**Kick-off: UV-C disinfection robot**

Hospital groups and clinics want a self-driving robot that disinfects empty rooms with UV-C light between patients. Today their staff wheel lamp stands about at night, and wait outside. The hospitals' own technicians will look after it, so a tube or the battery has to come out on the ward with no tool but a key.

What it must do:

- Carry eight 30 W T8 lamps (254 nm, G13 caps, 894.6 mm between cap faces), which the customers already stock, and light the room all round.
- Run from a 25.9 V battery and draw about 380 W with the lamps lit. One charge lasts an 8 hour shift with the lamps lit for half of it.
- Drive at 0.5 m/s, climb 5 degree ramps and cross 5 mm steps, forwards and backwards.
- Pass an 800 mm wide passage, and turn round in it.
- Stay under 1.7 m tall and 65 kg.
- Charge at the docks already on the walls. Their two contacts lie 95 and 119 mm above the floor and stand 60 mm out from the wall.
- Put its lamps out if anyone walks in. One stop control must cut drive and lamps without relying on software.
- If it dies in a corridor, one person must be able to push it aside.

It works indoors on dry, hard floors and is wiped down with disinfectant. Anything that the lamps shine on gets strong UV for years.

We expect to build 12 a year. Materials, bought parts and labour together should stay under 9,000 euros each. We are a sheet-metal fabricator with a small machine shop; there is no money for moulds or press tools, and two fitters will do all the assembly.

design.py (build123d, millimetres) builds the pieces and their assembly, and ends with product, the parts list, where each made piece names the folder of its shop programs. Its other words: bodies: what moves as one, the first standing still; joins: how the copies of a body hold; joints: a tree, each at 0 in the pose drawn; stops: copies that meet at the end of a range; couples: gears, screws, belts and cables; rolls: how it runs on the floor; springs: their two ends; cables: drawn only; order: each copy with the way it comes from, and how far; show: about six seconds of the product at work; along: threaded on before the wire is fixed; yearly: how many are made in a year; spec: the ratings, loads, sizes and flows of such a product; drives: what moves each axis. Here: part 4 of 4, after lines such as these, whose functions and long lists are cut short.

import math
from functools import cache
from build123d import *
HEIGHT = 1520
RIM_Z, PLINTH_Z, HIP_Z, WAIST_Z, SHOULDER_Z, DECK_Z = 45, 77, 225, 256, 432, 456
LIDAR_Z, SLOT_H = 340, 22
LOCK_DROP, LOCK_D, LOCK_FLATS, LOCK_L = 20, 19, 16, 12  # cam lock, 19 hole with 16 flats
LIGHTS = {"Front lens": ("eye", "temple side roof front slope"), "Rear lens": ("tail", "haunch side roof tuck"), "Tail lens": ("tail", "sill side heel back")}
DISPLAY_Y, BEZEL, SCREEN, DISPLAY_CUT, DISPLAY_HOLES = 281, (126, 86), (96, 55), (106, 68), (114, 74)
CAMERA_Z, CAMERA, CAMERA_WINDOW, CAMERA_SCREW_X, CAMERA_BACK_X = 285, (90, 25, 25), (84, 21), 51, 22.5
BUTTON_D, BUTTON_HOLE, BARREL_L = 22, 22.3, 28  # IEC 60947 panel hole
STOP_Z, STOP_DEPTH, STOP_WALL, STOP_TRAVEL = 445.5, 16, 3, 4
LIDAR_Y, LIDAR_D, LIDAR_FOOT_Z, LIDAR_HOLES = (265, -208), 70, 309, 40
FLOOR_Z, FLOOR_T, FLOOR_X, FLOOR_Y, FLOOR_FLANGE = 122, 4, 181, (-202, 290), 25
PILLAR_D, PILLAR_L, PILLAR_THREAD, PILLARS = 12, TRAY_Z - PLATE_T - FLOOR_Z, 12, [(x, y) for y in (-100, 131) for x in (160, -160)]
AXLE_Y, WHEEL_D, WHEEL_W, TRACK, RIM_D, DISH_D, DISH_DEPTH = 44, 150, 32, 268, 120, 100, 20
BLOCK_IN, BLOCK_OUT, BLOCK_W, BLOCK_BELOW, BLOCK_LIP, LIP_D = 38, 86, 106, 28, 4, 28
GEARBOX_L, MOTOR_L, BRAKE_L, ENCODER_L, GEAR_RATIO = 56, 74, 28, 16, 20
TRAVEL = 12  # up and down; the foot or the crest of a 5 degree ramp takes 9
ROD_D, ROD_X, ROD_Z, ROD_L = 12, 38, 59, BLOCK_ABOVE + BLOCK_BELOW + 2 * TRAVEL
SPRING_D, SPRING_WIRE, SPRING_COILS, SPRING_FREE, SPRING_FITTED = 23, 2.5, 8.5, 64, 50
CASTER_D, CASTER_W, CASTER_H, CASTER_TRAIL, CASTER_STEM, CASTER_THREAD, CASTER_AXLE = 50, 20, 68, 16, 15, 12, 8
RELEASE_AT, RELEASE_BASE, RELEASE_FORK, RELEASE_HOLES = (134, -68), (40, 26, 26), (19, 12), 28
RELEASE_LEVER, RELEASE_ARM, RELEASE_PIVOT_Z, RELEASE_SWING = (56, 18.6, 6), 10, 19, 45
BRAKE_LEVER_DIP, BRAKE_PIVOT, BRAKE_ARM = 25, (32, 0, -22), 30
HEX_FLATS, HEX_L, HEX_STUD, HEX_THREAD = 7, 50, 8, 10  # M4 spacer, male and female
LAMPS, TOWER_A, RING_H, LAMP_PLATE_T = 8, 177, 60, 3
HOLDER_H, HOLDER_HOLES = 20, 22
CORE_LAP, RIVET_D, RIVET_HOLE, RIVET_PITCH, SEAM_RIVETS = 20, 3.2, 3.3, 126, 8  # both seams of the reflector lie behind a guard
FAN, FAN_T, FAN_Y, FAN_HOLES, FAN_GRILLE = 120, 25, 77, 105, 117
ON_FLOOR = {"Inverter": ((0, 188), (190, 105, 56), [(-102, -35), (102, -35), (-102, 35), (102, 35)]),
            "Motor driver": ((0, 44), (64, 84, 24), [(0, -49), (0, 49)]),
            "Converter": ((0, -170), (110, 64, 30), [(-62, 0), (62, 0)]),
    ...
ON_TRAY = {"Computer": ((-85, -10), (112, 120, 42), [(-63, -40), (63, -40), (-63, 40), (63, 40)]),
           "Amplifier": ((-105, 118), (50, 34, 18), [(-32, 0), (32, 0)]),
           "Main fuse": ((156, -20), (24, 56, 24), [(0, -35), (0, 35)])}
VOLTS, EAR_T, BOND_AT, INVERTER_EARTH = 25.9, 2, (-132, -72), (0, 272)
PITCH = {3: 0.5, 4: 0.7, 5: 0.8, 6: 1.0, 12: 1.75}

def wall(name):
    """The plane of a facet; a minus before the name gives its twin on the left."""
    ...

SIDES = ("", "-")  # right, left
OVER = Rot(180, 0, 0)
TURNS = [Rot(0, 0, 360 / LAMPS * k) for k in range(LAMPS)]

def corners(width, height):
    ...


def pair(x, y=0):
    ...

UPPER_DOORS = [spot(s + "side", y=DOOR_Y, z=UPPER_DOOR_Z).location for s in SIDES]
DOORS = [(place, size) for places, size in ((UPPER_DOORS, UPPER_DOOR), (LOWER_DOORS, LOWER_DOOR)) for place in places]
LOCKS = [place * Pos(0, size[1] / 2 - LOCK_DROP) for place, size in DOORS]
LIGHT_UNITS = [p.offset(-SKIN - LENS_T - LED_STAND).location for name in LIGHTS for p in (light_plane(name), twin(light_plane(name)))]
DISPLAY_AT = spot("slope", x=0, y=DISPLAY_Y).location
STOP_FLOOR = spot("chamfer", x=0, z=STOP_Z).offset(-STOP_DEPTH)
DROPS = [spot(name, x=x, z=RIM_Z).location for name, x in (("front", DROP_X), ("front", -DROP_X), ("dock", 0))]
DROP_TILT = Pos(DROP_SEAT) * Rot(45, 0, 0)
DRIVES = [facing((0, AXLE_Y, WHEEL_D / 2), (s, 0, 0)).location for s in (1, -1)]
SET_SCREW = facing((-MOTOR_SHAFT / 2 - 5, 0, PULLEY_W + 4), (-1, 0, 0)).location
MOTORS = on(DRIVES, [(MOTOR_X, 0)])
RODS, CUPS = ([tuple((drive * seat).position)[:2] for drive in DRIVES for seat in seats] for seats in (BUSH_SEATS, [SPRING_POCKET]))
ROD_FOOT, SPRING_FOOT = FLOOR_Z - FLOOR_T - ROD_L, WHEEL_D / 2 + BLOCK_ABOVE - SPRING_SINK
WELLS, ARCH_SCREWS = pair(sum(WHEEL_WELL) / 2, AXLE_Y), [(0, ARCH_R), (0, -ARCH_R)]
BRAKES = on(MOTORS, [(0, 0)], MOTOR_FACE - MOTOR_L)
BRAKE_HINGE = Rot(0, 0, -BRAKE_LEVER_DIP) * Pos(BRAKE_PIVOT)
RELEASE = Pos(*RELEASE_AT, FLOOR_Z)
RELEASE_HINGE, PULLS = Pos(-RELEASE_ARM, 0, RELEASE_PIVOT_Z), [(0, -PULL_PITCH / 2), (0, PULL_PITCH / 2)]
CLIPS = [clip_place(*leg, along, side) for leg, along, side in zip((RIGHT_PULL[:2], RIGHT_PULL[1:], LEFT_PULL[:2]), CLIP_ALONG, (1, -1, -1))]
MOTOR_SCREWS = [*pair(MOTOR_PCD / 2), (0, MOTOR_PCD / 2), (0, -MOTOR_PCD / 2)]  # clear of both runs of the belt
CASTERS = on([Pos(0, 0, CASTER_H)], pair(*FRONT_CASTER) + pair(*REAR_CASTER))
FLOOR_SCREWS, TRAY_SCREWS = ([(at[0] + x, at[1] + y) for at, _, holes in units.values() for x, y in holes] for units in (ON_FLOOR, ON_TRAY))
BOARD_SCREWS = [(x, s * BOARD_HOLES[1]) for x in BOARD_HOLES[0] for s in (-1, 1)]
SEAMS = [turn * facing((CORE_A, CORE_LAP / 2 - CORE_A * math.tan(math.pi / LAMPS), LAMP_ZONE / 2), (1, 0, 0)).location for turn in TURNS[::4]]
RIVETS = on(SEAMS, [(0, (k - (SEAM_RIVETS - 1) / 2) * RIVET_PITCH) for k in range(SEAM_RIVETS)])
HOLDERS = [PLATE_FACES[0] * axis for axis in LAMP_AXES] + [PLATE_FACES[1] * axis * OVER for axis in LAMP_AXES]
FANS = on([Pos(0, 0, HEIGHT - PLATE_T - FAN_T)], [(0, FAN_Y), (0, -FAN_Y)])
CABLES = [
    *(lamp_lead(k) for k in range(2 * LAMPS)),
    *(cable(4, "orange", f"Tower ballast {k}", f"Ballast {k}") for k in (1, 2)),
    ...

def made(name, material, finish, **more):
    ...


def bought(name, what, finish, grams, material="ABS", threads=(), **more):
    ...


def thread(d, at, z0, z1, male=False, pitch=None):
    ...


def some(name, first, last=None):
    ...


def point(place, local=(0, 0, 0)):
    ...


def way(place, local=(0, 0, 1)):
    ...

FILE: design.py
def put(copies, side=None, travel=30, **more):
    """One step of the assembly: copies come from a side, or along a path."""
    return {"put": [copies] if isinstance(copies, str) else copies, **({"from": list(side), "travel": travel} if side else {}), **more}


def group(name, *steps):
    return {"group": name, "steps": list(steps)}


WHITE, BLACK, ZINC, BRIGHT = "white paint", "black plastic", "zinc steel", "aluminium"
DC01, S235, SHEET_ALU, BAR_ALU = "steel DC01", "mild steel S235", "aluminium 5052-H32", "aluminium 6061-T6"
GEARMOTOR = "planetary gearbox 20:1 with DC motor 24 V 60 W, spring brake 0.1 N m 24 V 6 W with release lever, and 500-line encoder"
RELEASE_UNIT = "latching hand lever for two Bowden cables, with switch 24 V 1 A"
CASTER, LIDAR, LOCK = "heavy-duty swivel castor 50 mm with polyurethane tread and M12 stem, 100 kg", "360 degree lidar with scan motor, 5 V 2 W", "quarter-turn cam lock 19 mm"
STOP, FAN_UNIT, LAMP = "emergency stop switch 22 mm, 2 NC, 24 V 3 A, twist release", "fan 120 x 25 with brushless motor, 24 V 3 W", "UV-C lamp T8 G13 30 W 254 nm"
M22 = [thread(BUTTON_D, (0, 0), 0, -12, True, 1)]
HOOD_PIECES = ["Hood", "Nape", "Right temple", "Left temple", "Right haunch", "Left haunch", "Front roof", "Rear roof"]
SHELL_PIECES = ["Right side", "Left side", "Left plinth", "Front panel", "Rear panel", "Right chin", "Left chin", "Right heel", "Left heel", "Vent", "Dock boss",
                "Lidar shelf", "Shell bracket", "Upper door frame", "Lower door frame", "Upper door", "Lower door", "Door tongue"]
STANDARD = {"ISO4762 M4x6": ["Unit screw", "Earth screw"], "ISO4762 M4x10": ["Release screw"], "ISO4762 M5x10": ["Bracket screw", "Deck screw"],
            "ISO4762 M5x12": ["Motor screw", "Pillar screw"], "ISO4762 M5x14": ["Plate screw"],
            "ISO4762 M6x14": ["End screw"], "ISO4762 M6x16": ["Guard screw"],
            "ISO7380 M3x6": ["Board screw", "Lidar screw", "Camera screw"], "ISO7380 M3x8": ["Panel screw", "Bezel screw", "Holder screw"],
            "ISO7380 M4x8": ["Cam screw", "Boss screw", "Ring screw", "Core screw", "Rack screw", "Clip screw"], "ISO7380 M4x35": ["Fan screw"], "ISO7380 M6x16": ["Rod screw"],
            "TAPPING 2.2x6.5": ["Light screw"], "TAPPING 2.9x9.5": ["Sensor screw"], "TAPPING 2.9x13": ["Arch screw"], "ISO4026 M4x5": ["Set screw"],
            "ISO4032 M3": ["Speaker nut", "Lidar nut", "Motion nut"], "ISO4032 M4": ["Contact nut", "Ballast nut", "Fan nut", "Socket nut"],
            "CLINCH M3": ["Panel nut"], "CLINCH M4": ["Tray nut", "Earth nut", "Boss nut", "Ring nut", "Reflector nut", "Rack nut"], "CLINCH M5": ["Deck nut", "Bracket nut"],
            "STUD M3x6": ["Lidar stud"], "STUD M3x8": ["Speaker stud"], "STUD M3x10": ["Motion stud"], "STUD M4x10": ["Socket stud"], "STUD M4x15": ["Contact stud"],
            "STANDOFF M3x10": ["Standoff"], "BEARING 6202": ["Bearing outer ring", "Bearing inner ring"]}
PIECES = [
    *(made(name, DC01, WHITE) for name in HOOD_PIECES + SHELL_PIECES),
    *(made(name, S235, "dark grey paint") for name in ("Floor plate", "Post", "Battery shelf", "Tower deck", "Spring cup", "Caster post", "Caster rib")),
    *(made(name, S235, ZINC) for name in ("Motor plate", "End washer", "Rod plate")),
    *(made(name, SHEET_ALU, WHITE) for name in ("Ring half", "Lamp plate", "Upper lamp plate", "Lid", "Display bezel", "Connector panel", "Panel frame")),
    *(made(name, SHEET_ALU, BRIGHT) for name in ("Electronics tray", "Ballast rack")),
    *(made(name, BAR_ALU, BRIGHT) for name in ("Bearing block", "Wheel rim", "Pillar", "Guard plug")),
    *(made(name, "PA12", "white plastic") for name in ("Button pod", "Light holder", "Drop holder")),
    *(made(name, "acrylic", "#35e890 plastic") for name in ("Front lens", "Rear lens")),
    *(made(name, "FR4", "green plastic") for name in ("Controller board", "LED board")),
    made("Tail lens", "acrylic", "#dcebff plastic"),
    *(made(name, "PA12", BLACK) for name in ("Camera holder", "Wheel arch")),
    made("Reflector half", "aluminium 1050-H14", "polished aluminium"),
    made("Guard", "aluminium 6063-T6", BRIGHT),
    made("Axle", "steel C45", "blackened steel"),
    made("Bearing spacer", "free-cutting steel 11SMnPb30", "blackened steel"),
    made("Guide rod", "hardened shaft steel", "steel"),
    made("Drive spring", "spring steel", "blackened steel"),
    made("Contact block", "acetal (POM)", "dark grey plastic"),
    made("Dock contact", "copper", "nickel"),
    *({name: {"bought": size}} for size, names in STANDARD.items() for name in names),
    bought("Gearbox", GEARMOTOR, "steel", 620, S235, [thread(5, at, GEARBOX_L, GEARBOX_L - 10) for at in MOTOR_SCREWS]),
    bought("Gearbox shaft", GEARMOTOR, "steel", 150, "steel C45"),
    bought("Motor stator", GEARMOTOR, "black paint", 520, S235),
    bought("Motor rotor", GEARMOTOR, "copper", 330, S235),
    bought("Motor brake", GEARMOTOR, ZINC, 320, S235),
    bought("Brake lever", GEARMOTOR, ZINC, 10, S235),
    bought("Motor encoder", GEARMOTOR, BLACK, 30),
    bought("Motor pulley", "timing pulley HTD 18-5M-15, bore 12 with keyway", BRIGHT, 27, BAR_ALU,
           [{"male": False, "d": 4, "pitch": PITCH[4], "from": point(SET_SCREW), "to": point(SET_SCREW, (0, 0, -5))}]),
    bought("Wheel pulley", "hubless timing pulley HTD 36-5M-15, bore 15 with keyway", BRIGHT, 105, BAR_ALU),
    bought("Belt", "timing belt HTD 320-5M-15", "black rubber", 18, "rubber CR"),
    bought("Key", "parallel key DIN 6885 A 5 x 5 x 28", "steel", 5, "steel C45"),
    bought("Ball bush", "sealed linear ball bearing LM12LUU", "steel", 80, "bearing steel 100Cr6"),
    bought("Release base", RELEASE_UNIT, BLACK, 45, "PA6-GF30", [thread(4, at, 0, 8) for at in pair(RELEASE_HOLES / 2)]),
    bought("Release lever", RELEASE_UNIT, "red paint", 20, BAR_ALU),
    bought("Clip spacer", "hexagon spacer M4 x 50, male and female, 7 across flats", ZINC, 16, "free-cutting steel 11SMnPb30",
           [thread(4, (0, 0), HEX_L, HEX_L + HEX_STUD, True), thread(4, (0, 0), 0, HEX_THREAD)]),
    bought("Sheath clip", "P-clip for 5 mm cable, band 9 mm, hole for M4", ZINC, 2, DC01),
    bought("Tyre", "polyurethane tyre band 150 x 120 x 32", "dark grey rubber", 240, "TPU"),
    bought("Caster stem", CASTER, ZINC, 60, S235, [thread(CASTER_THREAD, (0, 0), 0, CASTER_STEM, True)]),
    bought("Caster fork", CASTER, ZINC, 75, S235),
    bought("Caster wheel", CASTER, "dark grey plastic", 45, "PA6"),
    bought("Grommet", "snap-in rubber grommet for a 32 mm hole", "black rubber", 4, "rubber EPDM"),
    bought("Deck grommet", "snap-in rubber grommet for a 130 mm hole", "black rubber", 10, "rubber EPDM"),
    bought("Tray grommet", "snap-in rubber grommet for a 130 x 32 mm slot", "black rubber", 7, "rubber EPDM"),
    bought("Battery", "lithium-ion battery 25.9 V 80 Ah with BMS protection, precharge, thermistor and key input", "#20242c plastic", 12000, "ABS V0"),
    bought("Battery plug", "keyed battery plug 50 A with latch clip", "red plastic", 35, "PC V0"),
    bought("Battery strap", "webbing strap 25 mm with cam buckle", "black fabric", 55, "fabric"),
    bought("Inverter", "sine inverter 24 V to 230 V 500 W, input 20 to 32 V, with fuse, residual-current trip, remote enable and output-on contact", BRIGHT, 1200, BAR_ALU),
    bought("Motor driver", "two-channel DC motor driver 36 V 2 x 15 A with encoder inputs and a 24 V safe-torque-off input", "#27408b paint", 160, BAR_ALU),
    bought("Converter", "DC converter 12 V 60 W, input 18 to 36 V, with remote enable", BRIGHT, 260, BAR_ALU),
    bought("Fuse block", "blade fuse block 32 V 100 A, six ways and a negative bus of eight", BLACK, 170, "PBT-GF30 V0"),
    bought("Main fuse", "MIDI fuse 58 V 40 A in holder", BLACK, 50, "PBT-GF30 V0"),
    bought("Contactor", "DC contactor 50 A with mirror contact, coil 24 V 4 W", BLACK, 170, "PBT-GF30 V0"),
    bought("Lamp relay", "force-guided relay 250 V 8 A, two poles and mirror contact, coil 24 V 1.6 W, in a touch-proof case", BLACK, 70, "PBT-GF30 V0"),
    bought("Charge diode", "dual ideal-diode module 36 V 2 x 25 A with an input-live contact for each", BRIGHT, 110, BAR_ALU),
    bought("Computer", "fanless computer 12 V 20 W with Wi-Fi", "dark grey paint", 750, BAR_ALU),
    bought("Amplifier", "USB audio amplifier 5 V 2 x 2 W", BLACK, 35),
    *(bought(name, "crimp ring terminal M4", "brass", 2, "brass C260") for name in ("Earth terminal", "Dock terminal")),
    *(bought(name, "cable tie 4.8 mm", BLACK, 1, "PA6") for name in ("Post tie", "Rack tie")),
    bought("Lidar base", LIDAR, BLACK, 120, threads=[thread(3, at, 0, 7) for at in corners(LIDAR_HOLES, LIDAR_HOLES)]),
    bought("Lidar head", LIDAR, BLACK, 65),
    bought("Camera", "stereo depth camera with inertial sensor, USB 5 V 3 W", BLACK, 75, BAR_ALU, [thread(3, at, 0, 4) for at in pair(CAMERA_BACK_X)]),
    bought("Display", "touch display 4.3 inch, USB 5 V 2 W", BLACK, 130, threads=[thread(3, at, 0, -7) for at in corners(*DISPLAY_HOLES)]),
    bought("Drop sensor", "infrared distance sensor 5 V 0.1 W", BLACK, 4),
    bought("Motion sensor", "self-testing passive infrared motion sensor 5 V 0.01 W, 110 degrees, UV-proof window, output high when clear", "white plastic", 10, "PBT-GF30 V0"),
    bought("Speaker", "speaker 77 mm 4 ohm 5 W", BLACK, 120, S235),
    bought("Antenna", "stick-on Wi-Fi antenna for metal surfaces", BLACK, 8, "ASA"),
    bought("Stop switch", STOP, "dark grey plastic", 35, "PA6 V0", M22),
    bought("Stop mushroom", STOP, "red plastic", 10, "PA6"),
    bought("Power button", "push button switch 22 mm 24 V 2 A", "stainless steel", 30, "stainless steel 304", M22),
    bought("Key switch", "key switch 22 mm 24 V 2 A", "stainless steel", 45, "stainless steel 304", M22),
    bought("Charge inlet", "two-pole charge socket 22 mm 30 V 20 A with touch-proof contacts", BLACK, 25, "PA6 V0", M22),
    bought("Button nut", "panel nut M22 x 1", ZINC, 4, S235, [thread(BUTTON_D, (0, 0), 0, 3, pitch=1)]),
    bought("Data socket", "snap-in USB panel socket", "grey plastic", 6, "PA6"),
    bought("Lock barrel", LOCK, "chrome", 18, "zinc", [thread(LOCK_D, (0, 0), 0, -LOCK_L, True, 1)]),
    bought("Lock plug", LOCK, "blackened steel", 10, "zinc", [thread(4, (0, 0), -LOCK_L - 2, 6 - LOCK_L)]),
    bought("Lock nut", "lock nut M19 x 1", ZINC, 3, S235, [thread(LOCK_D, (0, 0), 0, 3, pitch=1)]),
    bought("Lock cam", "cranked cam 27 mm", ZINC, 10, S235),
    bought("Cam washer", "large washer ISO 7093 M4, 12 x 1, captive on its screw", ZINC, 1, S235),
    bought("Seam rivet", "blind rivet ISO 15977 3.2 x 6, aluminium", BRIGHT, 0.3, SHEET_ALU, set=True),
    bought("UV-C lamp", LAMP, "#a8ecff glass", 125, "glass"),
    bought("End cap", LAMP, BRIGHT, 5, SHEET_ALU),
    bought("Lamp holder", "G13 twist-lock lamp holder with spring clip contacts, 250 V 2 A, UV-proof", "white plastic", 12, "PBT-GF30 V0", [thread(3, (0, s * HOLDER_HOLES / 2), 0, 7) for s in (1, -1)]),
    bought("Ballast", "electronic ballast 230 V for two 30 W tubes, 64 W, with thermal cut-out", WHITE, 220, DC01),
    bought("Tower connector", "keyed plug-in terminal block 250 V 10 A with coaxial insert", "orange plastic", 40, "PA6 V0"),
    *(bought(f"Tower {name}", f"keyed multipole {name} 250 V 10 A with coaxial insert, touch-proof contacts and latch clip", "orange plastic", 30, "PA6 V0") for name in ("socket", "plug")),
    bought("Fan frame", FAN_UNIT, BLACK, 110, "PBT-GF30 V0"),
    bought("Fan impeller", FAN_UNIT, BLACK, 40, "PBT-GF30 V0"),
]

UP, DOWN, AHEAD, BEHIND, RIGHT, LEFT = (0, 0, 1), (0, 0, -1), (0, 1, 0), (0, -1, 0), (1, 0, 0), (-1, 0, 0)
HANDS, ENDS = ((1, "right"), (2, "left")), ((1, "front"), (2, "rear"))
CASTER_NAMES = list(enumerate(("front right", "front left", "rear right", "rear left"), 1))
LENSES = [f"{name}-{k}" for name in LIGHTS for k in (1, 2)]
LENS_SEATS = [f"{hand} {name}-1" for name in ("temple", "haunch", "heel") for hand in ("Right", "Left")]
DOOR_COPIES = some("Upper door", 1, 2) + some("Lower door", 1, 2)
bodies, joints, couples, drives, stops, springs = {"chassis": ["Floor plate-1"]}, [], [], [], [], []


def joint(name, copies, at, axis, parent="chassis", kind="hinge", **more):
    bodies[name] = copies
    joints.append({"name": name, "type": kind, "on": parent, "moves": name, "at": at, "axis": list(axis), **more})


RELEASE_PAIR = ["Release base-1", "Release lever-1"]
joint("brake release", ["Release lever-1"], point(RELEASE * RELEASE_HINGE), BEHIND, range=[0, RELEASE_SWING], holds_by=RELEASE_PAIR)
stops += [{"joint": "brake release", "at": at, "between": RELEASE_PAIR} for at in (0, RELEASE_SWING)]
for k, hand in HANDS:
    unit, wheel, shaft, rotor, brake = (f"{hand} {name}" for name in ("drive", "wheel", "gearbox", "rotor", "brake"))
    joint(unit, [f"{name}-{k}" for name in ("Bearing block", "Motor plate", "Gearbox", "Motor stator", "Motor brake", "Motor encoder", "Belt")]
          + [c for name, n in (("Ball bush", 2), ("Bearing outer ring", 2), ("Plate screw", 4), ("Motor screw", 4)) for c in some(name, n * (k - 1) + 1, n * k)],
          point(DRIVES[k - 1], (ROD_X, 0, ROD_Z)), UP, kind="slide", range=[-TRAVEL, TRAVEL], holds_by="load")  # it droops only where the floor falls away
    stops += [{"joint": unit, "at": at, "between": [f"Bearing block-{k}", plate]} for at, plate in ((TRAVEL, "Floor plate-1"), (-TRAVEL, "Rod plate-1"))]
    springs.append({"copy": f"Drive spring-{k}", "from": [unit, [*CUPS[k - 1], SPRING_FOOT]], "to": ["chassis", [*CUPS[k - 1], SPRING_FOOT + SPRING_FITTED]]})
    joint(wheel, [f"{name}-{k}" for name in ("Axle", "Bearing spacer", "Key", "Wheel pulley", "Wheel rim", "Tyre")]
          + [c for name in ("Bearing inner ring", "End washer", "End screw") for c in some(name, 2 * k - 1, 2 * k)], point(DRIVES[k - 1], (0, 0, TRACK / 2)), LEFT, unit)
    joint(shaft, [f"Gearbox shaft-{k}", f"Motor pulley-{k}", f"Set screw-{k}"], point(MOTORS[k - 1], (0, 0, BLOCK_OUT)), LEFT, unit)
    joint(rotor, [f"Motor rotor-{k}"], point(MOTORS[k - 1]), LEFT, unit)
    joint(brake, [f"Brake lever-{k}"], point(BRAKES[k - 1] * BRAKE_HINGE), way(BRAKES[k - 1] * BRAKE_HINGE, BEHIND), unit, range=[0, RELEASE_SWING * RELEASE_ARM / BRAKE_ARM])
    couples += [{"follows": shaft, "drive": wheel, "between": [f"Motor pulley-{k}", f"Wheel pulley-{k}"], "belt": f"Belt-{k}"},
                {"follows": rotor, "drive": shaft, "ratio": GEAR_RATIO, "between": [f"Motor rotor-{k}", f"Gearbox shaft-{k}"], "unit": True},
                {"follows": brake, "drive": "brake release", "ratio": RELEASE_ARM / BRAKE_ARM, "cable": True}]
    # 0.19 N m at 3000 rpm, through 40:1 at 80%; the controller holds 0.5 m/s. Speeding up at 0.5 m/s2 on 5 degrees takes 3.3 N m.
    # The brake gives 4 N m at the wheel: twice what holds on 5 degrees, and gentle enough that a stop lifts no caster
    drives.append({"joint": wheel, "by": [f"Motor stator-{k}", f"Motor rotor-{k}"], "rated": 6, "peak": 12, "speed": 382, "brake": True})
for k, name in CASTER_NAMES:
    joint(f"{name} swivel", [f"Caster fork-{k}"], point(CASTERS[k - 1], (0, 0, -10)), UP)
    joint(f"{name} caster", [f"Caster wheel-{k}"], point(CASTERS[k - 1], (0, -CASTER_TRAIL, CASTER_D / 2 - CASTER_H)), LEFT, f"{name} swivel")
for k, end in ENDS:
    joint(f"{end} lidar", [f"Lidar head-{k}"], [0, LIDAR_Y[k - 1], LIDAR_Z], UP)
    joint(f"{end} fan", [f"Fan impeller-{k}"], point(FANS[k - 1], (0, 0, FAN_T / 2)), UP)
    drives += [{"joint": f"{end} lidar", "by": [f"Lidar base-{k}", f"Lidar head-{k}"], "rated": 0.005, "peak": 0.015, "speed": 3600},
               {"joint": f"{end} fan", "by": [f"Fan frame-{k}", f"Fan impeller-{k}"], "rated": 0.008, "peak": 0.015, "speed": 12000}]
for k, name in enumerate(("upper right lock", "upper left lock", "lower right lock", "lower left lock"), 1):
    turning = [f"Lock barrel-{k}", f"Lock plug-{k}"]
    joint(name, [f"Lock plug-{k}", f"Lock cam-{k}", f"Cam washer-{k}", f"Cam screw-{k}"], point(LOCKS[k - 1], (0, 0, -5)), way(LOCKS[k - 1]), range=[0, 90], holds_by=turning)
    stops += [{"joint": name, "at": at, "between": turning} for at in (0, 90)]
joint("stop button", ["Stop mushroom-1"], point(STOP_FLOOR.location), way(STOP_FLOOR.location), kind="slide", range=[-STOP_TRAVEL, 0], holds_by=["Stop switch-1", "Stop mushroom-1"])
stops += [{"joint": "stop button", "at": at, "between": ["Stop switch-1", "Stop mushroom-1"]} for at in (-STOP_TRAVEL, 0)]


def joined(how, copies, others):
    """Each copy to its other; the others are shared out evenly, in turn."""
    others = [others] if isinstance(others, str) else others
    return [[copy, others[k * len(others) // len(copies)], how] for k, copy in enumerate(copies)]


def ring_of(k):
    """The half that takes ring nut k. The collar's nuts and the lid's go in upside down, and so do the halves of the cap."""
    level, side = divmod(k, LAMPS)
    return f"Ring half-{(3 if level else 1) + ((side if level == 2 else -side % LAMPS) >= 4)}"


SHELL_SEAMS = [(f"{hand} {a}-1", b.format(hand) + "-1") for hand in ("Right", "Left") for a, b in (
    ("side", "Front panel"), ("side", "Rear panel"), ("chin", "Front panel"), ("chin", "{} side"), ("heel", "{} side"), ("heel", "Rear panel"),
    ("temple", "Hood"), ("temple", "Front roof"), ("haunch", "Hood"), ("haunch", "Nape"), ("haunch", "Rear roof"))]
SIDE_COPIES, END_COPIES = ["Right side-1", "Left side-1"], ["Front panel-1", "Rear panel-1"]
# The screws of the drive units, guide rods, casters, pillars, guards, lock cams, sheath clips and their spacers go in with medium threadlocker.
joins = [
    *(join for plate in ("Floor plate-1", "Battery shelf-1", "Tower deck-1") for join in joined("weld", some("Post", 1, 4), plate)),  # MIG fillets
    *joined("weld", some("Spring cup", 1, 2) + some("Caster post", 1, 4) + some("Caster rib", 1, 4), "Floor plate-1"),
    *joined("weld", some("Caster rib", 1, 4), some("Caster post", 1, 4)),
    *([a, b, "weld"] for a, b in SHELL_SEAMS),  # TIG, ground flush
    *joined("weld", ["Left side-1", *END_COPIES], "Left plinth-1"),  # tacked from inside, so that the seam shows
    *joined("weld", ["Vent-1", "Dock boss-1"], END_COPIES), *joined("weld", ["Front roof-1", "Nape-1"], "Hood-1"), ["Rear roof-1", "Nape-1", "weld"],
    *joined("weld", ["Ring half-1", "Ring half-3"], ["Ring half-2", "Ring half-4"]),
    *joined("weld", some("Guard plug", 1, 8), some("Guard", 1, 8)), *joined("weld", some("Guard plug", 9, 16), some("Guard", 1, 8)),
    *joined("weld", some("Shell bracket", 1, 4), SIDE_COPIES),  # spot welds
    *joined("weld", some("Upper door frame", 1, 2), SIDE_COPIES), *joined("weld", some("Lower door frame", 1, 2), SIDE_COPIES),
    *joined("weld", some("Door tongue", 1, 4), DOOR_COPIES),
    *joined("press", some("Deck nut", 1, 8), "Tower deck-1"), *joined("press", some("Lidar stud", 1, 4), END_COPIES),
    *joined("press", some("Tray nut", 1, len(TRAY_SCREWS)) + some("Standoff", 1, len(BOARD_SCREWS)), "Electronics tray-1"),
    *joined("press", some("Bracket nut", 1, 4), some("Shell bracket", 1, 4)), *joined("press", some("Speaker stud", 1, 8), DOOR_COPIES[:2]),
    *joined("press", some("Contact stud", 1, 4), some("Dock contact", 1, 2)), *joined("press", some("Boss nut", 1, 2), "Dock boss-1"),
    *joined("press", some("Panel nut", 1, 4), "Rear panel-1"), *joined("press", some("Motion stud", 1, 4), "Upper lamp plate-1"),
    *([f"Ring nut-{k + 1}", ring_of(k), "press"] for k in range(3 * LAMPS)),
    *joined("press", some("Reflector nut", 1, 8), some("Reflector half", 1, 2) * 2),
    *(join for half in some("Reflector half", 1, 2) for join in joined("stake", some("Seam rivet", 1, len(RIVETS)), half)),
    *joined("press", some("Rack nut", 1, 6) + ["Earth nut-1"], "Ballast rack-1"), ["Earth nut-2", "Lamp plate-1", "press"],
    *joined("press", some("Socket stud", 1, 2), "Battery shelf-1"), *joined("press", some("Bearing inner ring", 1, 4), some("Axle", 1, 2)),
    *joined("glue", some("Tyre", 1, 2), some("Wheel rim", 1, 2)), *joined("glue", some("Ball bush", 1, 4), some("Bearing block", 1, 2)),
    *joined("glue", LENSES, LENS_SEATS), *joined("glue", some("Light holder", 1, 6), LENSES),
    *joined("glue", some("Drop holder", 1, 3), ["Front panel-1", "Front panel-1", "Dock boss-1"]),
    ["Button pod-1", "Nape-1", "glue"], ["Button pod-1", "Hood-1", "glue"], ["Antenna-1", "Lid-1", "glue"],
    *joined("snap", some("Data socket", 1, 3), "Connector panel-1"), *joined("snap", some("Grommet", 1, 2), "Floor plate-1"),
    ["Deck grommet-1", "Tower deck-1", "snap"], ["Tray grommet-1", "Electronics tray-1", "snap"],
    *joined("clamp", some("End cap", 1, 16), some("Lamp holder", 1, 16)),
    ["Battery plug-1", "Battery-1", "clamp"], ["Tower plug-1", "Tower socket-1", "clamp"],  # by their latch clips
    ["Battery strap-1", "Battery-1", "tie"], ["Battery strap-1", "Battery shelf-1", "tie"],
    ["Post tie-1", "Post-3", "tie"], *joined("tie", some("Rack tie", 1, 3), "Ballast rack-1"),
]


def drive_steps(k):
    out, inward = way(DRIVES[k - 1]), way(DRIVES[k - 1], DOWN)
    bearing = lambda n: [f"Bearing outer ring-{n}", f"Bearing inner ring-{n}"]
    return [group(f"axle {k}", put(f"Axle-{k}"), put(bearing(2 * k), inward, 60), put(f"Bearing spacer-{k}", inward, 50), put(bearing(2 * k - 1), inward),
                  put(f"End washer-{2 * k - 1}", inward), put(f"End screw-{2 * k - 1}", inward)),
            group(f"wheel {k}", put(f"Wheel rim-{k}"), put(f"Tyre-{k}", out, 50)),
            group(f"drive {k}", put(f"Bearing block-{k}"), put(some("Ball bush", 2 * k - 1, 2 * k), UP, 70), put(f"@axle {k}", out, 70),
                  put(f"Motor plate-{k}", out, 70), put(some("Plate screw", 4 * k - 3, 4 * k), out),
                  put([f"{name}-{k}" for name in ("Gearbox", "Gearbox shaft", "Motor stator", "Motor rotor", "Motor brake", "Brake lever", "Motor encoder")], inward, 60),
                  put(some("Motor screw", 4 * k - 3, 4 * k), out), put(f"Motor pulley-{k}", out, 50), put(f"Set screw-{k}", way(MOTORS[k - 1] * SET_SCREW), 10),
                  put(f"Key-{k}", way(DRIVES[k - 1], RIGHT), 15),
                  put(f"Belt-{k}", in_place="wound"),  # hung slack between the flanges of the motor pulley
                  put(f"Wheel pulley-{k}", out, 60),  # it has no flanges, and slides into the belt; then the motor is drawn back in its slots
                  put(f"@wheel {k}", out, 50), put(f"End washer-{2 * k}", out), put(f"End screw-{2 * k}", out)),
            put(f"Drive spring-{k}", DOWN, 130), put(f"@drive {k}", DOWN, 140)]


def caster_steps(k):
    return [put([f"Caster {name}-{k}" for name in ("stem", "fork", "wheel")], DOWN, CASTER_H + CASTER_STEM)]


def light_steps(k):
    inward = way(LIGHT_UNITS[k - 1], DOWN)
    return [group(f"light {k}", put(f"Light holder-{k}"), put(f"LED board-{k}", inward), put(some("Light screw", 2 * k - 1, 2 * k), inward), put(LENSES[k - 1], way(LIGHT_UNITS[k - 1]))),
            put(f"@light {k}", path=[way(LIGHT_UNITS[k - 1], (0, 0, -6)), [-math.copysign(40, point(LIGHT_UNITS[k - 1])[0]), 0, 0], [0, -math.copysign(130, point(LIGHT_UNITS[k - 1])[1]), 0]])]


def door_steps(k):
    (place, size), out, inward = DOORS[k - 1], way(LOCKS[k - 1]), way(LOCKS[k - 1], DOWN)
    speaker = [put(some("Speaker stud", 4 * k - 3, 4 * k), out), put(f"Speaker-{k}", inward), put(some("Speaker nut", 4 * k - 3, 4 * k), inward)] if k <= 2 else []
    tilted = place * Rot(40, 0, 0)
    return [group(f"door {k}", put(DOOR_COPIES[k - 1]), put(f"Door tongue-{k}", inward), *speaker, put([f"Lock barrel-{k}", f"Lock plug-{k}"], out), put(f"Lock nut-{k}", inward)),
            put(f"@door {k}", turn={"at": point(place, (0, -size[1] / 2, 0)), "axis": way(place, RIGHT), "angle": 40}, path=[way(tilted, (0, 15, 0)), way(place, (0, 0, 80))]),
            put(f"Lock cam-{k}", inward), put(f"Cam washer-{k}", inward), put(f"Cam screw-{k}", inward)]  # the cam is fitted on the bench, and turned shut by the key


def door_off(k):
    """An upper door, unlocked and taken off."""
    copies = [f"{name}-{k}" for name in ("Upper door", "Door tongue", "Speaker", "Lock barrel", "Lock plug", "Lock nut", "Lock cam", "Cam washer", "Cam screw")]
    return dict.fromkeys(copies + some("Speaker stud", 4 * k - 3, 4 * k) + some("Speaker nut", 4 * k - 3, 4 * k), way(UPPER_DOORS[k - 1], (0, 0, 500)))


def drop_steps(k):
    seat = way(DROPS[k - 1] * DROP_TILT)
    return [group(f"drop sensor {k}", put(f"Drop holder-{k}"), put(f"Drop sensor-{k}", seat, 40), put(some("Sensor screw", 2 * k + 1, 2 * k + 2), seat)), put(f"@drop sensor {k}", DOWN, 50)]


def round_the_ring(name, first, start, reach):
    """Eight fasteners, each from its own side of the octagon: start's z points away from their seat."""
    return [put(f"{name}-{first + k}", path=[way(start * turn, (0, 0, 15)), way(start * turn, (reach, 0, 0)), way(start * turn, (0, 0, 70))]) for k, turn in enumerate(TURNS)]


def ring_steps(name, first, nuts):
    """Each half takes its nuts; then the two are welded."""
    halves = [f"Ring half-{k}" for k in (first, first + 1)]
    return [*(group(half.lower(), put(half), *(step for step in nuts if ring_of(int(step["put"][0].split("-")[1]) - 1) == half)) for half in halves),
            group(name, put(f"@{halves[0].lower()}"), put(f"@{halves[1].lower()}", BEHIND if first == 1 else AHEAD, 60))]


def lidar_steps(k):
    return [group(f"lidar {k}", put(f"Lidar shelf-{k}"), put([f"Lidar base-{k}", f"Lidar head-{k}"], UP, 60), put(some("Lidar screw", 4 * k - 3, 4 * k), DOWN)),
            put(f"@lidar {k}", path=[[0, 0, -45], [0, -math.copysign(150, LIDAR_Y[k - 1]), 0]]), put(some("Lidar nut", 2 * k - 1, 2 * k), DOWN)]


def each(steps, *numbers):
    return [step for k in numbers for step in steps(k)]


LIFT = {name: [[0, 0, 80], [0, math.copysign(400, at[1]), 0]] for name, (at, _, _) in ON_FLOOR.items()}
FLOOR_N, DISPLAY_OUT, THROUGH_DECK = len(FLOOR_SCREWS), way(DISPLAY_AT), DECK_Z - FLOOR_Z + 20
# Clinch nuts and studs are pressed in before their sheets are welded; each weldment is coated before anything is fitted to it.
order = [
    group("deck", put("Tower deck-1"), put(some("Deck nut", 1, 8), DOWN)),
    group("shelf", put("Battery shelf-1"), put(some("Socket stud", 1, 2), RIGHT)),
    put("Floor plate-1"), put(some("Caster post", 1, 4), DOWN), put(some("Caster rib", 1, 4), DOWN),
    put(some("Spring cup", 1, 2) + some("Post", 1, 4), UP), put("@shelf", UP, 200), put("@deck", UP), put(some("Grommet", 1, 2), UP),
    *(put(f"Wheel arch-{k}", path=[[0, 0, 20], [math.copysign(100, x), 0, 0]]) for k, (x, _) in enumerate(WELLS, 1)), put(some("Arch screw", 1, 4), DOWN),
    put(RELEASE_PAIR, path=[[0, 0, 20], [100, 0, 0]]), put(some("Release screw", 1, 2), DOWN),
    # The rod screws are tightened last, once the ball bushes have lined the rods up
    put(some("Guide rod", 1, 4), DOWN), put(some("Rod screw", 1, 4), UP, THROUGH_DECK), *each(drive_steps, 1, 2), put("Rod plate-1", DOWN), put(some("Rod screw", 5, 8), DOWN),
    *(put(f"{name}-1", path=LIFT[name]) for name in ON_FLOOR), put(some("Earth terminal", 1, 2), path=[[0, 0, 80], [-400, 0, 0]]),
    put(some("Unit screw", 1, FLOOR_N) + some("Earth screw", 1, 2), UP, THROUGH_DECK),
    *(put(f"Pillar-{k}", path=[[0, 0, 10], [math.copysign(100, x), 0, 0]]) for k, (x, _) in enumerate(PILLARS, 1)), put(some("Pillar screw", 1, 4), DOWN),
    put(some("Clip spacer", 1, len(CLIPS)), DOWN), put(some("Sheath clip", 1, len(CLIPS)), DOWN), put(some("Clip screw", 1, len(CLIPS)), DOWN),
    group("tray", put("Electronics tray-1"), put(some("Tray nut", 1, len(TRAY_SCREWS)), DOWN), put(some("Standoff", 1, len(BOARD_SCREWS)), DOWN), put("Tray grommet-1", UP),
          *(put(f"{name}-1", UP, 60) for name in ON_TRAY), put(some("Unit screw", FLOOR_N + 1, FLOOR_N + len(TRAY_SCREWS)), UP), put("Controller board-1", UP), put(some("Board screw", 1, len(BOARD_SCREWS)), UP)),
    put("@tray", path=[[0, 0, 6], [400, 0, 0]]), put(some("Pillar screw", 5, 8), UP, THROUGH_DECK), put("Deck grommet-1", UP),
    put("Tower socket-1", LEFT), put(some("Socket nut", 1, 2), LEFT), put("Post tie-1", in_place="tied"),

    group("camera", put("Camera holder-1"), put("Camera-1", AHEAD, 40), put(some("Camera screw", 1, 2), BEHIND)),
    group("contacts", put("Contact block-1"), put(some("Dock contact", 1, 2), BEHIND), put(some("Contact stud", 1, 4), BEHIND), put(some("Contact nut", 1, 4), AHEAD)),
    group("sockets", put("Connector panel-1"), put(some("Data socket", 1, 3), BEHIND, 40), put(["Charge inlet-1", "Key switch-1"], BEHIND, 40), put(some("Button nut", 3, 4), AHEAD, 40)),
    group("front", put("Front panel-1"), put(some("Lidar stud", 1, 2), UP)),
    group("rear", put("Rear panel-1"), put(some("Lidar stud", 3, 4), UP), put(some("Panel nut", 1, 4), AHEAD)),
    group("boss", put("Dock boss-1"), put(some("Boss nut", 1, 2), AHEAD)),
    *(group(f"bracket {k}", put(f"Shell bracket-{k}"), put(f"Bracket nut-{k}", UP)) for k in (1, 2, 3, 4)),
    group("lower shell", put("@front"), put("Vent-1", AHEAD, 50), put("Right side-1", RIGHT, 80), put("Left side-1", LEFT, 80), put("@rear", BEHIND, 120),
          put("Left plinth-1", DOWN, 50), put("@boss", BEHIND, 60),
          *(put(f"{hand} {name}-1", wall(s + face).z_dir, 50) for hand, s in zip(("Right", "Left"), SIDES) for name, face in (("chin", "eye"), ("heel", "heel"))),
          *(put([f"Upper door frame-{k}", f"Lower door frame-{k}"], side, 60) for k, side in ((1, LEFT), (2, RIGHT))),
          *(put(f"@bracket {k}", LEFT if k <= 2 else RIGHT, 60) for k in (1, 2, 3, 4)), *each(lidar_steps, 1, 2),
          put("@camera", BEHIND, 60), put(some("Sensor screw", 1, 2), AHEAD), *each(drop_steps, 1, 2, 3), *each(light_steps, 5, 6),
          put("@contacts", BEHIND), put(some("Boss screw", 1, 2), BEHIND), put(some("Dock terminal", 1, 2), AHEAD), put(some("Contact nut", 5, 6), AHEAD),
          put("@sockets", BEHIND, 50), put("Panel frame-1", BEHIND), put(some("Panel screw", 1, 4), BEHIND), *each(door_steps, 1, 2, 3, 4)),
    # Once the casters are on, a driver reaches the bracket screws with the forks swivelled inward
    put("@lower shell", UP, 450), put(some("Bracket screw", 1, 4), DOWN, FLOOR_Z), *each(caster_steps, 1, 2, 3, 4),

    group("buttons", put("Button pod-1"), put(["Stop switch-1", "Stop mushroom-1"], way(STOP_FLOOR.location), 60), put("Button nut-1", way(STOP_FLOOR.location, DOWN), 40),
          put("Power button-1", BEHIND, 60), put("Button nut-2", AHEAD, 40)),
    group("hood", put("Hood-1"), put("Nape-1", BEHIND, 50), *(put(f"{hand} {name}-1", wall(s + face).z_dir, 50) for hand, s in zip(("Right", "Left"), SIDES) for name, face in (("temple", "eye"), ("haunch", "haunch"))),
          put(["Front roof-1", "Rear roof-1"], DOWN, 40),
          put("Display-1", path=[way(DISPLAY_AT, (0, 0, -8)), [0, -200, 0]]), put("Display bezel-1", DISPLAY_OUT), put(some("Bezel screw", 1, 4), DISPLAY_OUT),
          put("@buttons", path=[[0, 10, -5], [0, 150, 0]]), *each(light_steps, 1, 2, 3, 4)),
    put("@hood", UP, 150),
    *ring_steps("collar", 1, round_the_ring("Ring nut", 1, OVER, -50)), put("@collar", UP), put(some("Deck screw", 1, 8), UP),

    *(group(f"guard {k}", put(f"Guard-{k}"), put(f"Guard plug-{k}", DOWN), put(f"Guard plug-{k + LAMPS}", UP)) for k in range(1, LAMPS + 1)),
    *(group(f"reflector {k}", put(f"Reflector half-{k}"), put(some("Reflector nut", 2 * k - 1, 2 * k), UP, 15), put(some("Reflector nut", 2 * k + 3, 2 * k + 4), DOWN, 15)) for k in (1, 2)),
    group("reflector", put("@reflector 1"), put("@reflector 2", way(Rot(0, 0, 1.5 * 360 / LAMPS), LEFT), 60),
          *(put(some("Seam rivet", k * SEAM_RIVETS + 1, (k + 1) * SEAM_RIVETS), way(seam), 15) for k, seam in enumerate(SEAMS))),
    group("rack", put("Ballast rack-1"), put(some("Rack nut", 1, 2), UP, 15), put(some("Rack nut", 3, 4), DOWN, 15), put(some("Rack nut", 5, 6) + ["Earth nut-1"], AHEAD),
          put(some("Ballast", 1, 2) + ["Tower connector-1", "Earth terminal-3"], BEHIND), put(some("Rack screw", 1, 6) + ["Earth screw-3"], BEHIND),
          put(some("Ballast", 3, 4), AHEAD, 50), put(some("Ballast nut", 1, 4), AHEAD), put(some("Rack tie", 1, 3), in_place="threaded")),
    group("upper plate", put("Upper lamp plate-1"), put(some("Motion stud", 1, 4), DOWN), put(some("Lamp holder", 9, 16), DOWN), put(some("Holder screw", 17, 32), UP),
          put(some("Motion sensor", 1, 4), UP), put(some("Motion nut", 1, 4), UP)),
    *ring_steps("cap", 3, round_the_ring("Ring nut", 9, Pos(), -50) + round_the_ring("Ring nut", 17, OVER, -50)),
    group("lid", put("Lid-1"), *(put([f"Fan frame-{k}", f"Fan impeller-{k}"], DOWN) for k in (1, 2)), put(some("Fan screw", 1, 8), UP, 45), put(some("Fan nut", 1, 8), DOWN), put("Antenna-1", UP)),
    group("tower", put("Lamp plate-1"), put("Earth nut-2", DOWN), put("Earth terminal-4", UP), put("Earth screw-4", UP),
          put(some("Lamp holder", 1, 8), UP), put(some("Holder screw", 1, 16), DOWN), put("@rack", UP), put("@reflector", UP, 960), put(some("Core screw", 1, 6), DOWN),
          *(put(f"@guard {k}", UP, 960) for k in range(1, LAMPS + 1)), put(some("Guard screw", 1, 8), DOWN),
          put("@upper plate", UP), put(some("Guard screw", 9, 16) + some("Core screw", 7, 12), UP), put("@cap", UP), *round_the_ring("Ring screw", 9, OVER, 50),
          put("@lid", UP, 50), put(some("Ring screw", 17, 24), UP)),
    put("@tower", UP), *round_the_ring("Ring screw", 1, Pos(), 50),
    # The tower's tail drops through the deck, and is plugged in by the left door. The leads of shell and hood are plugged in by both doors and the empty shelf
    put("Tower plug-1", path=[[0, 0, 15], [-120, 0, 0]], aside=door_off(2)),
    put("Battery-1", RIGHT, 450, aside=door_off(1)), put("Battery strap-1", in_place="threaded"), put("Battery plug-1", RIGHT, 120, aside=door_off(1)),
    *(put([f"UV-C lamp-{k}", f"End cap-{k}", f"End cap-{k + LAMPS}"], turn={"at": point(HOLDERS[k - 1]), "axis": list(UP), "angle": 90}, path=[way(TURNS[k - 1], (80, 0, 0))]) for k in range(1, LAMPS + 1)),
]

SCANNING = lambda turns: {f"{end} {name}": 360 * turns for _, end in ENDS for name in ("lidar", "fan")}
product = {
    "name": "Disinfection robot",
    "yearly": 12,
    "pieces": {name: entry for piece in PIECES for name, entry in piece.items()},
    "bodies": bodies, "joins": joins, "joints": joints, "stops": stops, "couples": couples, "springs": springs, "drives": drives,
    "rolls": {"along": list(AHEAD), "wheels": [[f"{hand} wheel", f"Tyre-{k}"] for k, hand in HANDS] + [[f"{name} caster", f"Caster wheel-{k}"] for k, name in CASTER_NAMES]},
    "cables": CABLES,
    "order": order,
    # It drives dark from one stopping point to the next, and lights the tubes at each once the motion sensors have settled
    "show": [{"move": {"roll": 700, **SCANNING(4)}, "seconds": 1.5},
             {"light": True, "seconds": 0.3},
             {"move": SCANNING(7), "seconds": 1.2, "steady": True},
             {"light": False, "seconds": 0.3},
             {"move": {f"{name} swivel": 180 for _, name in CASTER_NAMES} | SCANNING(9), "seconds": 0.6},
             {"move": {"roll": 0, **SCANNING(13)}, "seconds": 1.5},
             {"light": True, "seconds": 0.3},
             {"move": SCANNING(15), "seconds": 0.8, "steady": True}],
    # 380 W with the tubes lit, 90 W without: the 2070 Wh last an 8 hour shift in which they are lit for half of the time
    "spec": {"size": [468, 601, HEIGHT], "grams": 60000, "volts": VOLTS, "watts": 380,
             "loads": [{"joint": "right wheel", "newton_metres": 12}, {"joint": "left wheel", "newton_metres": 12}]},
}
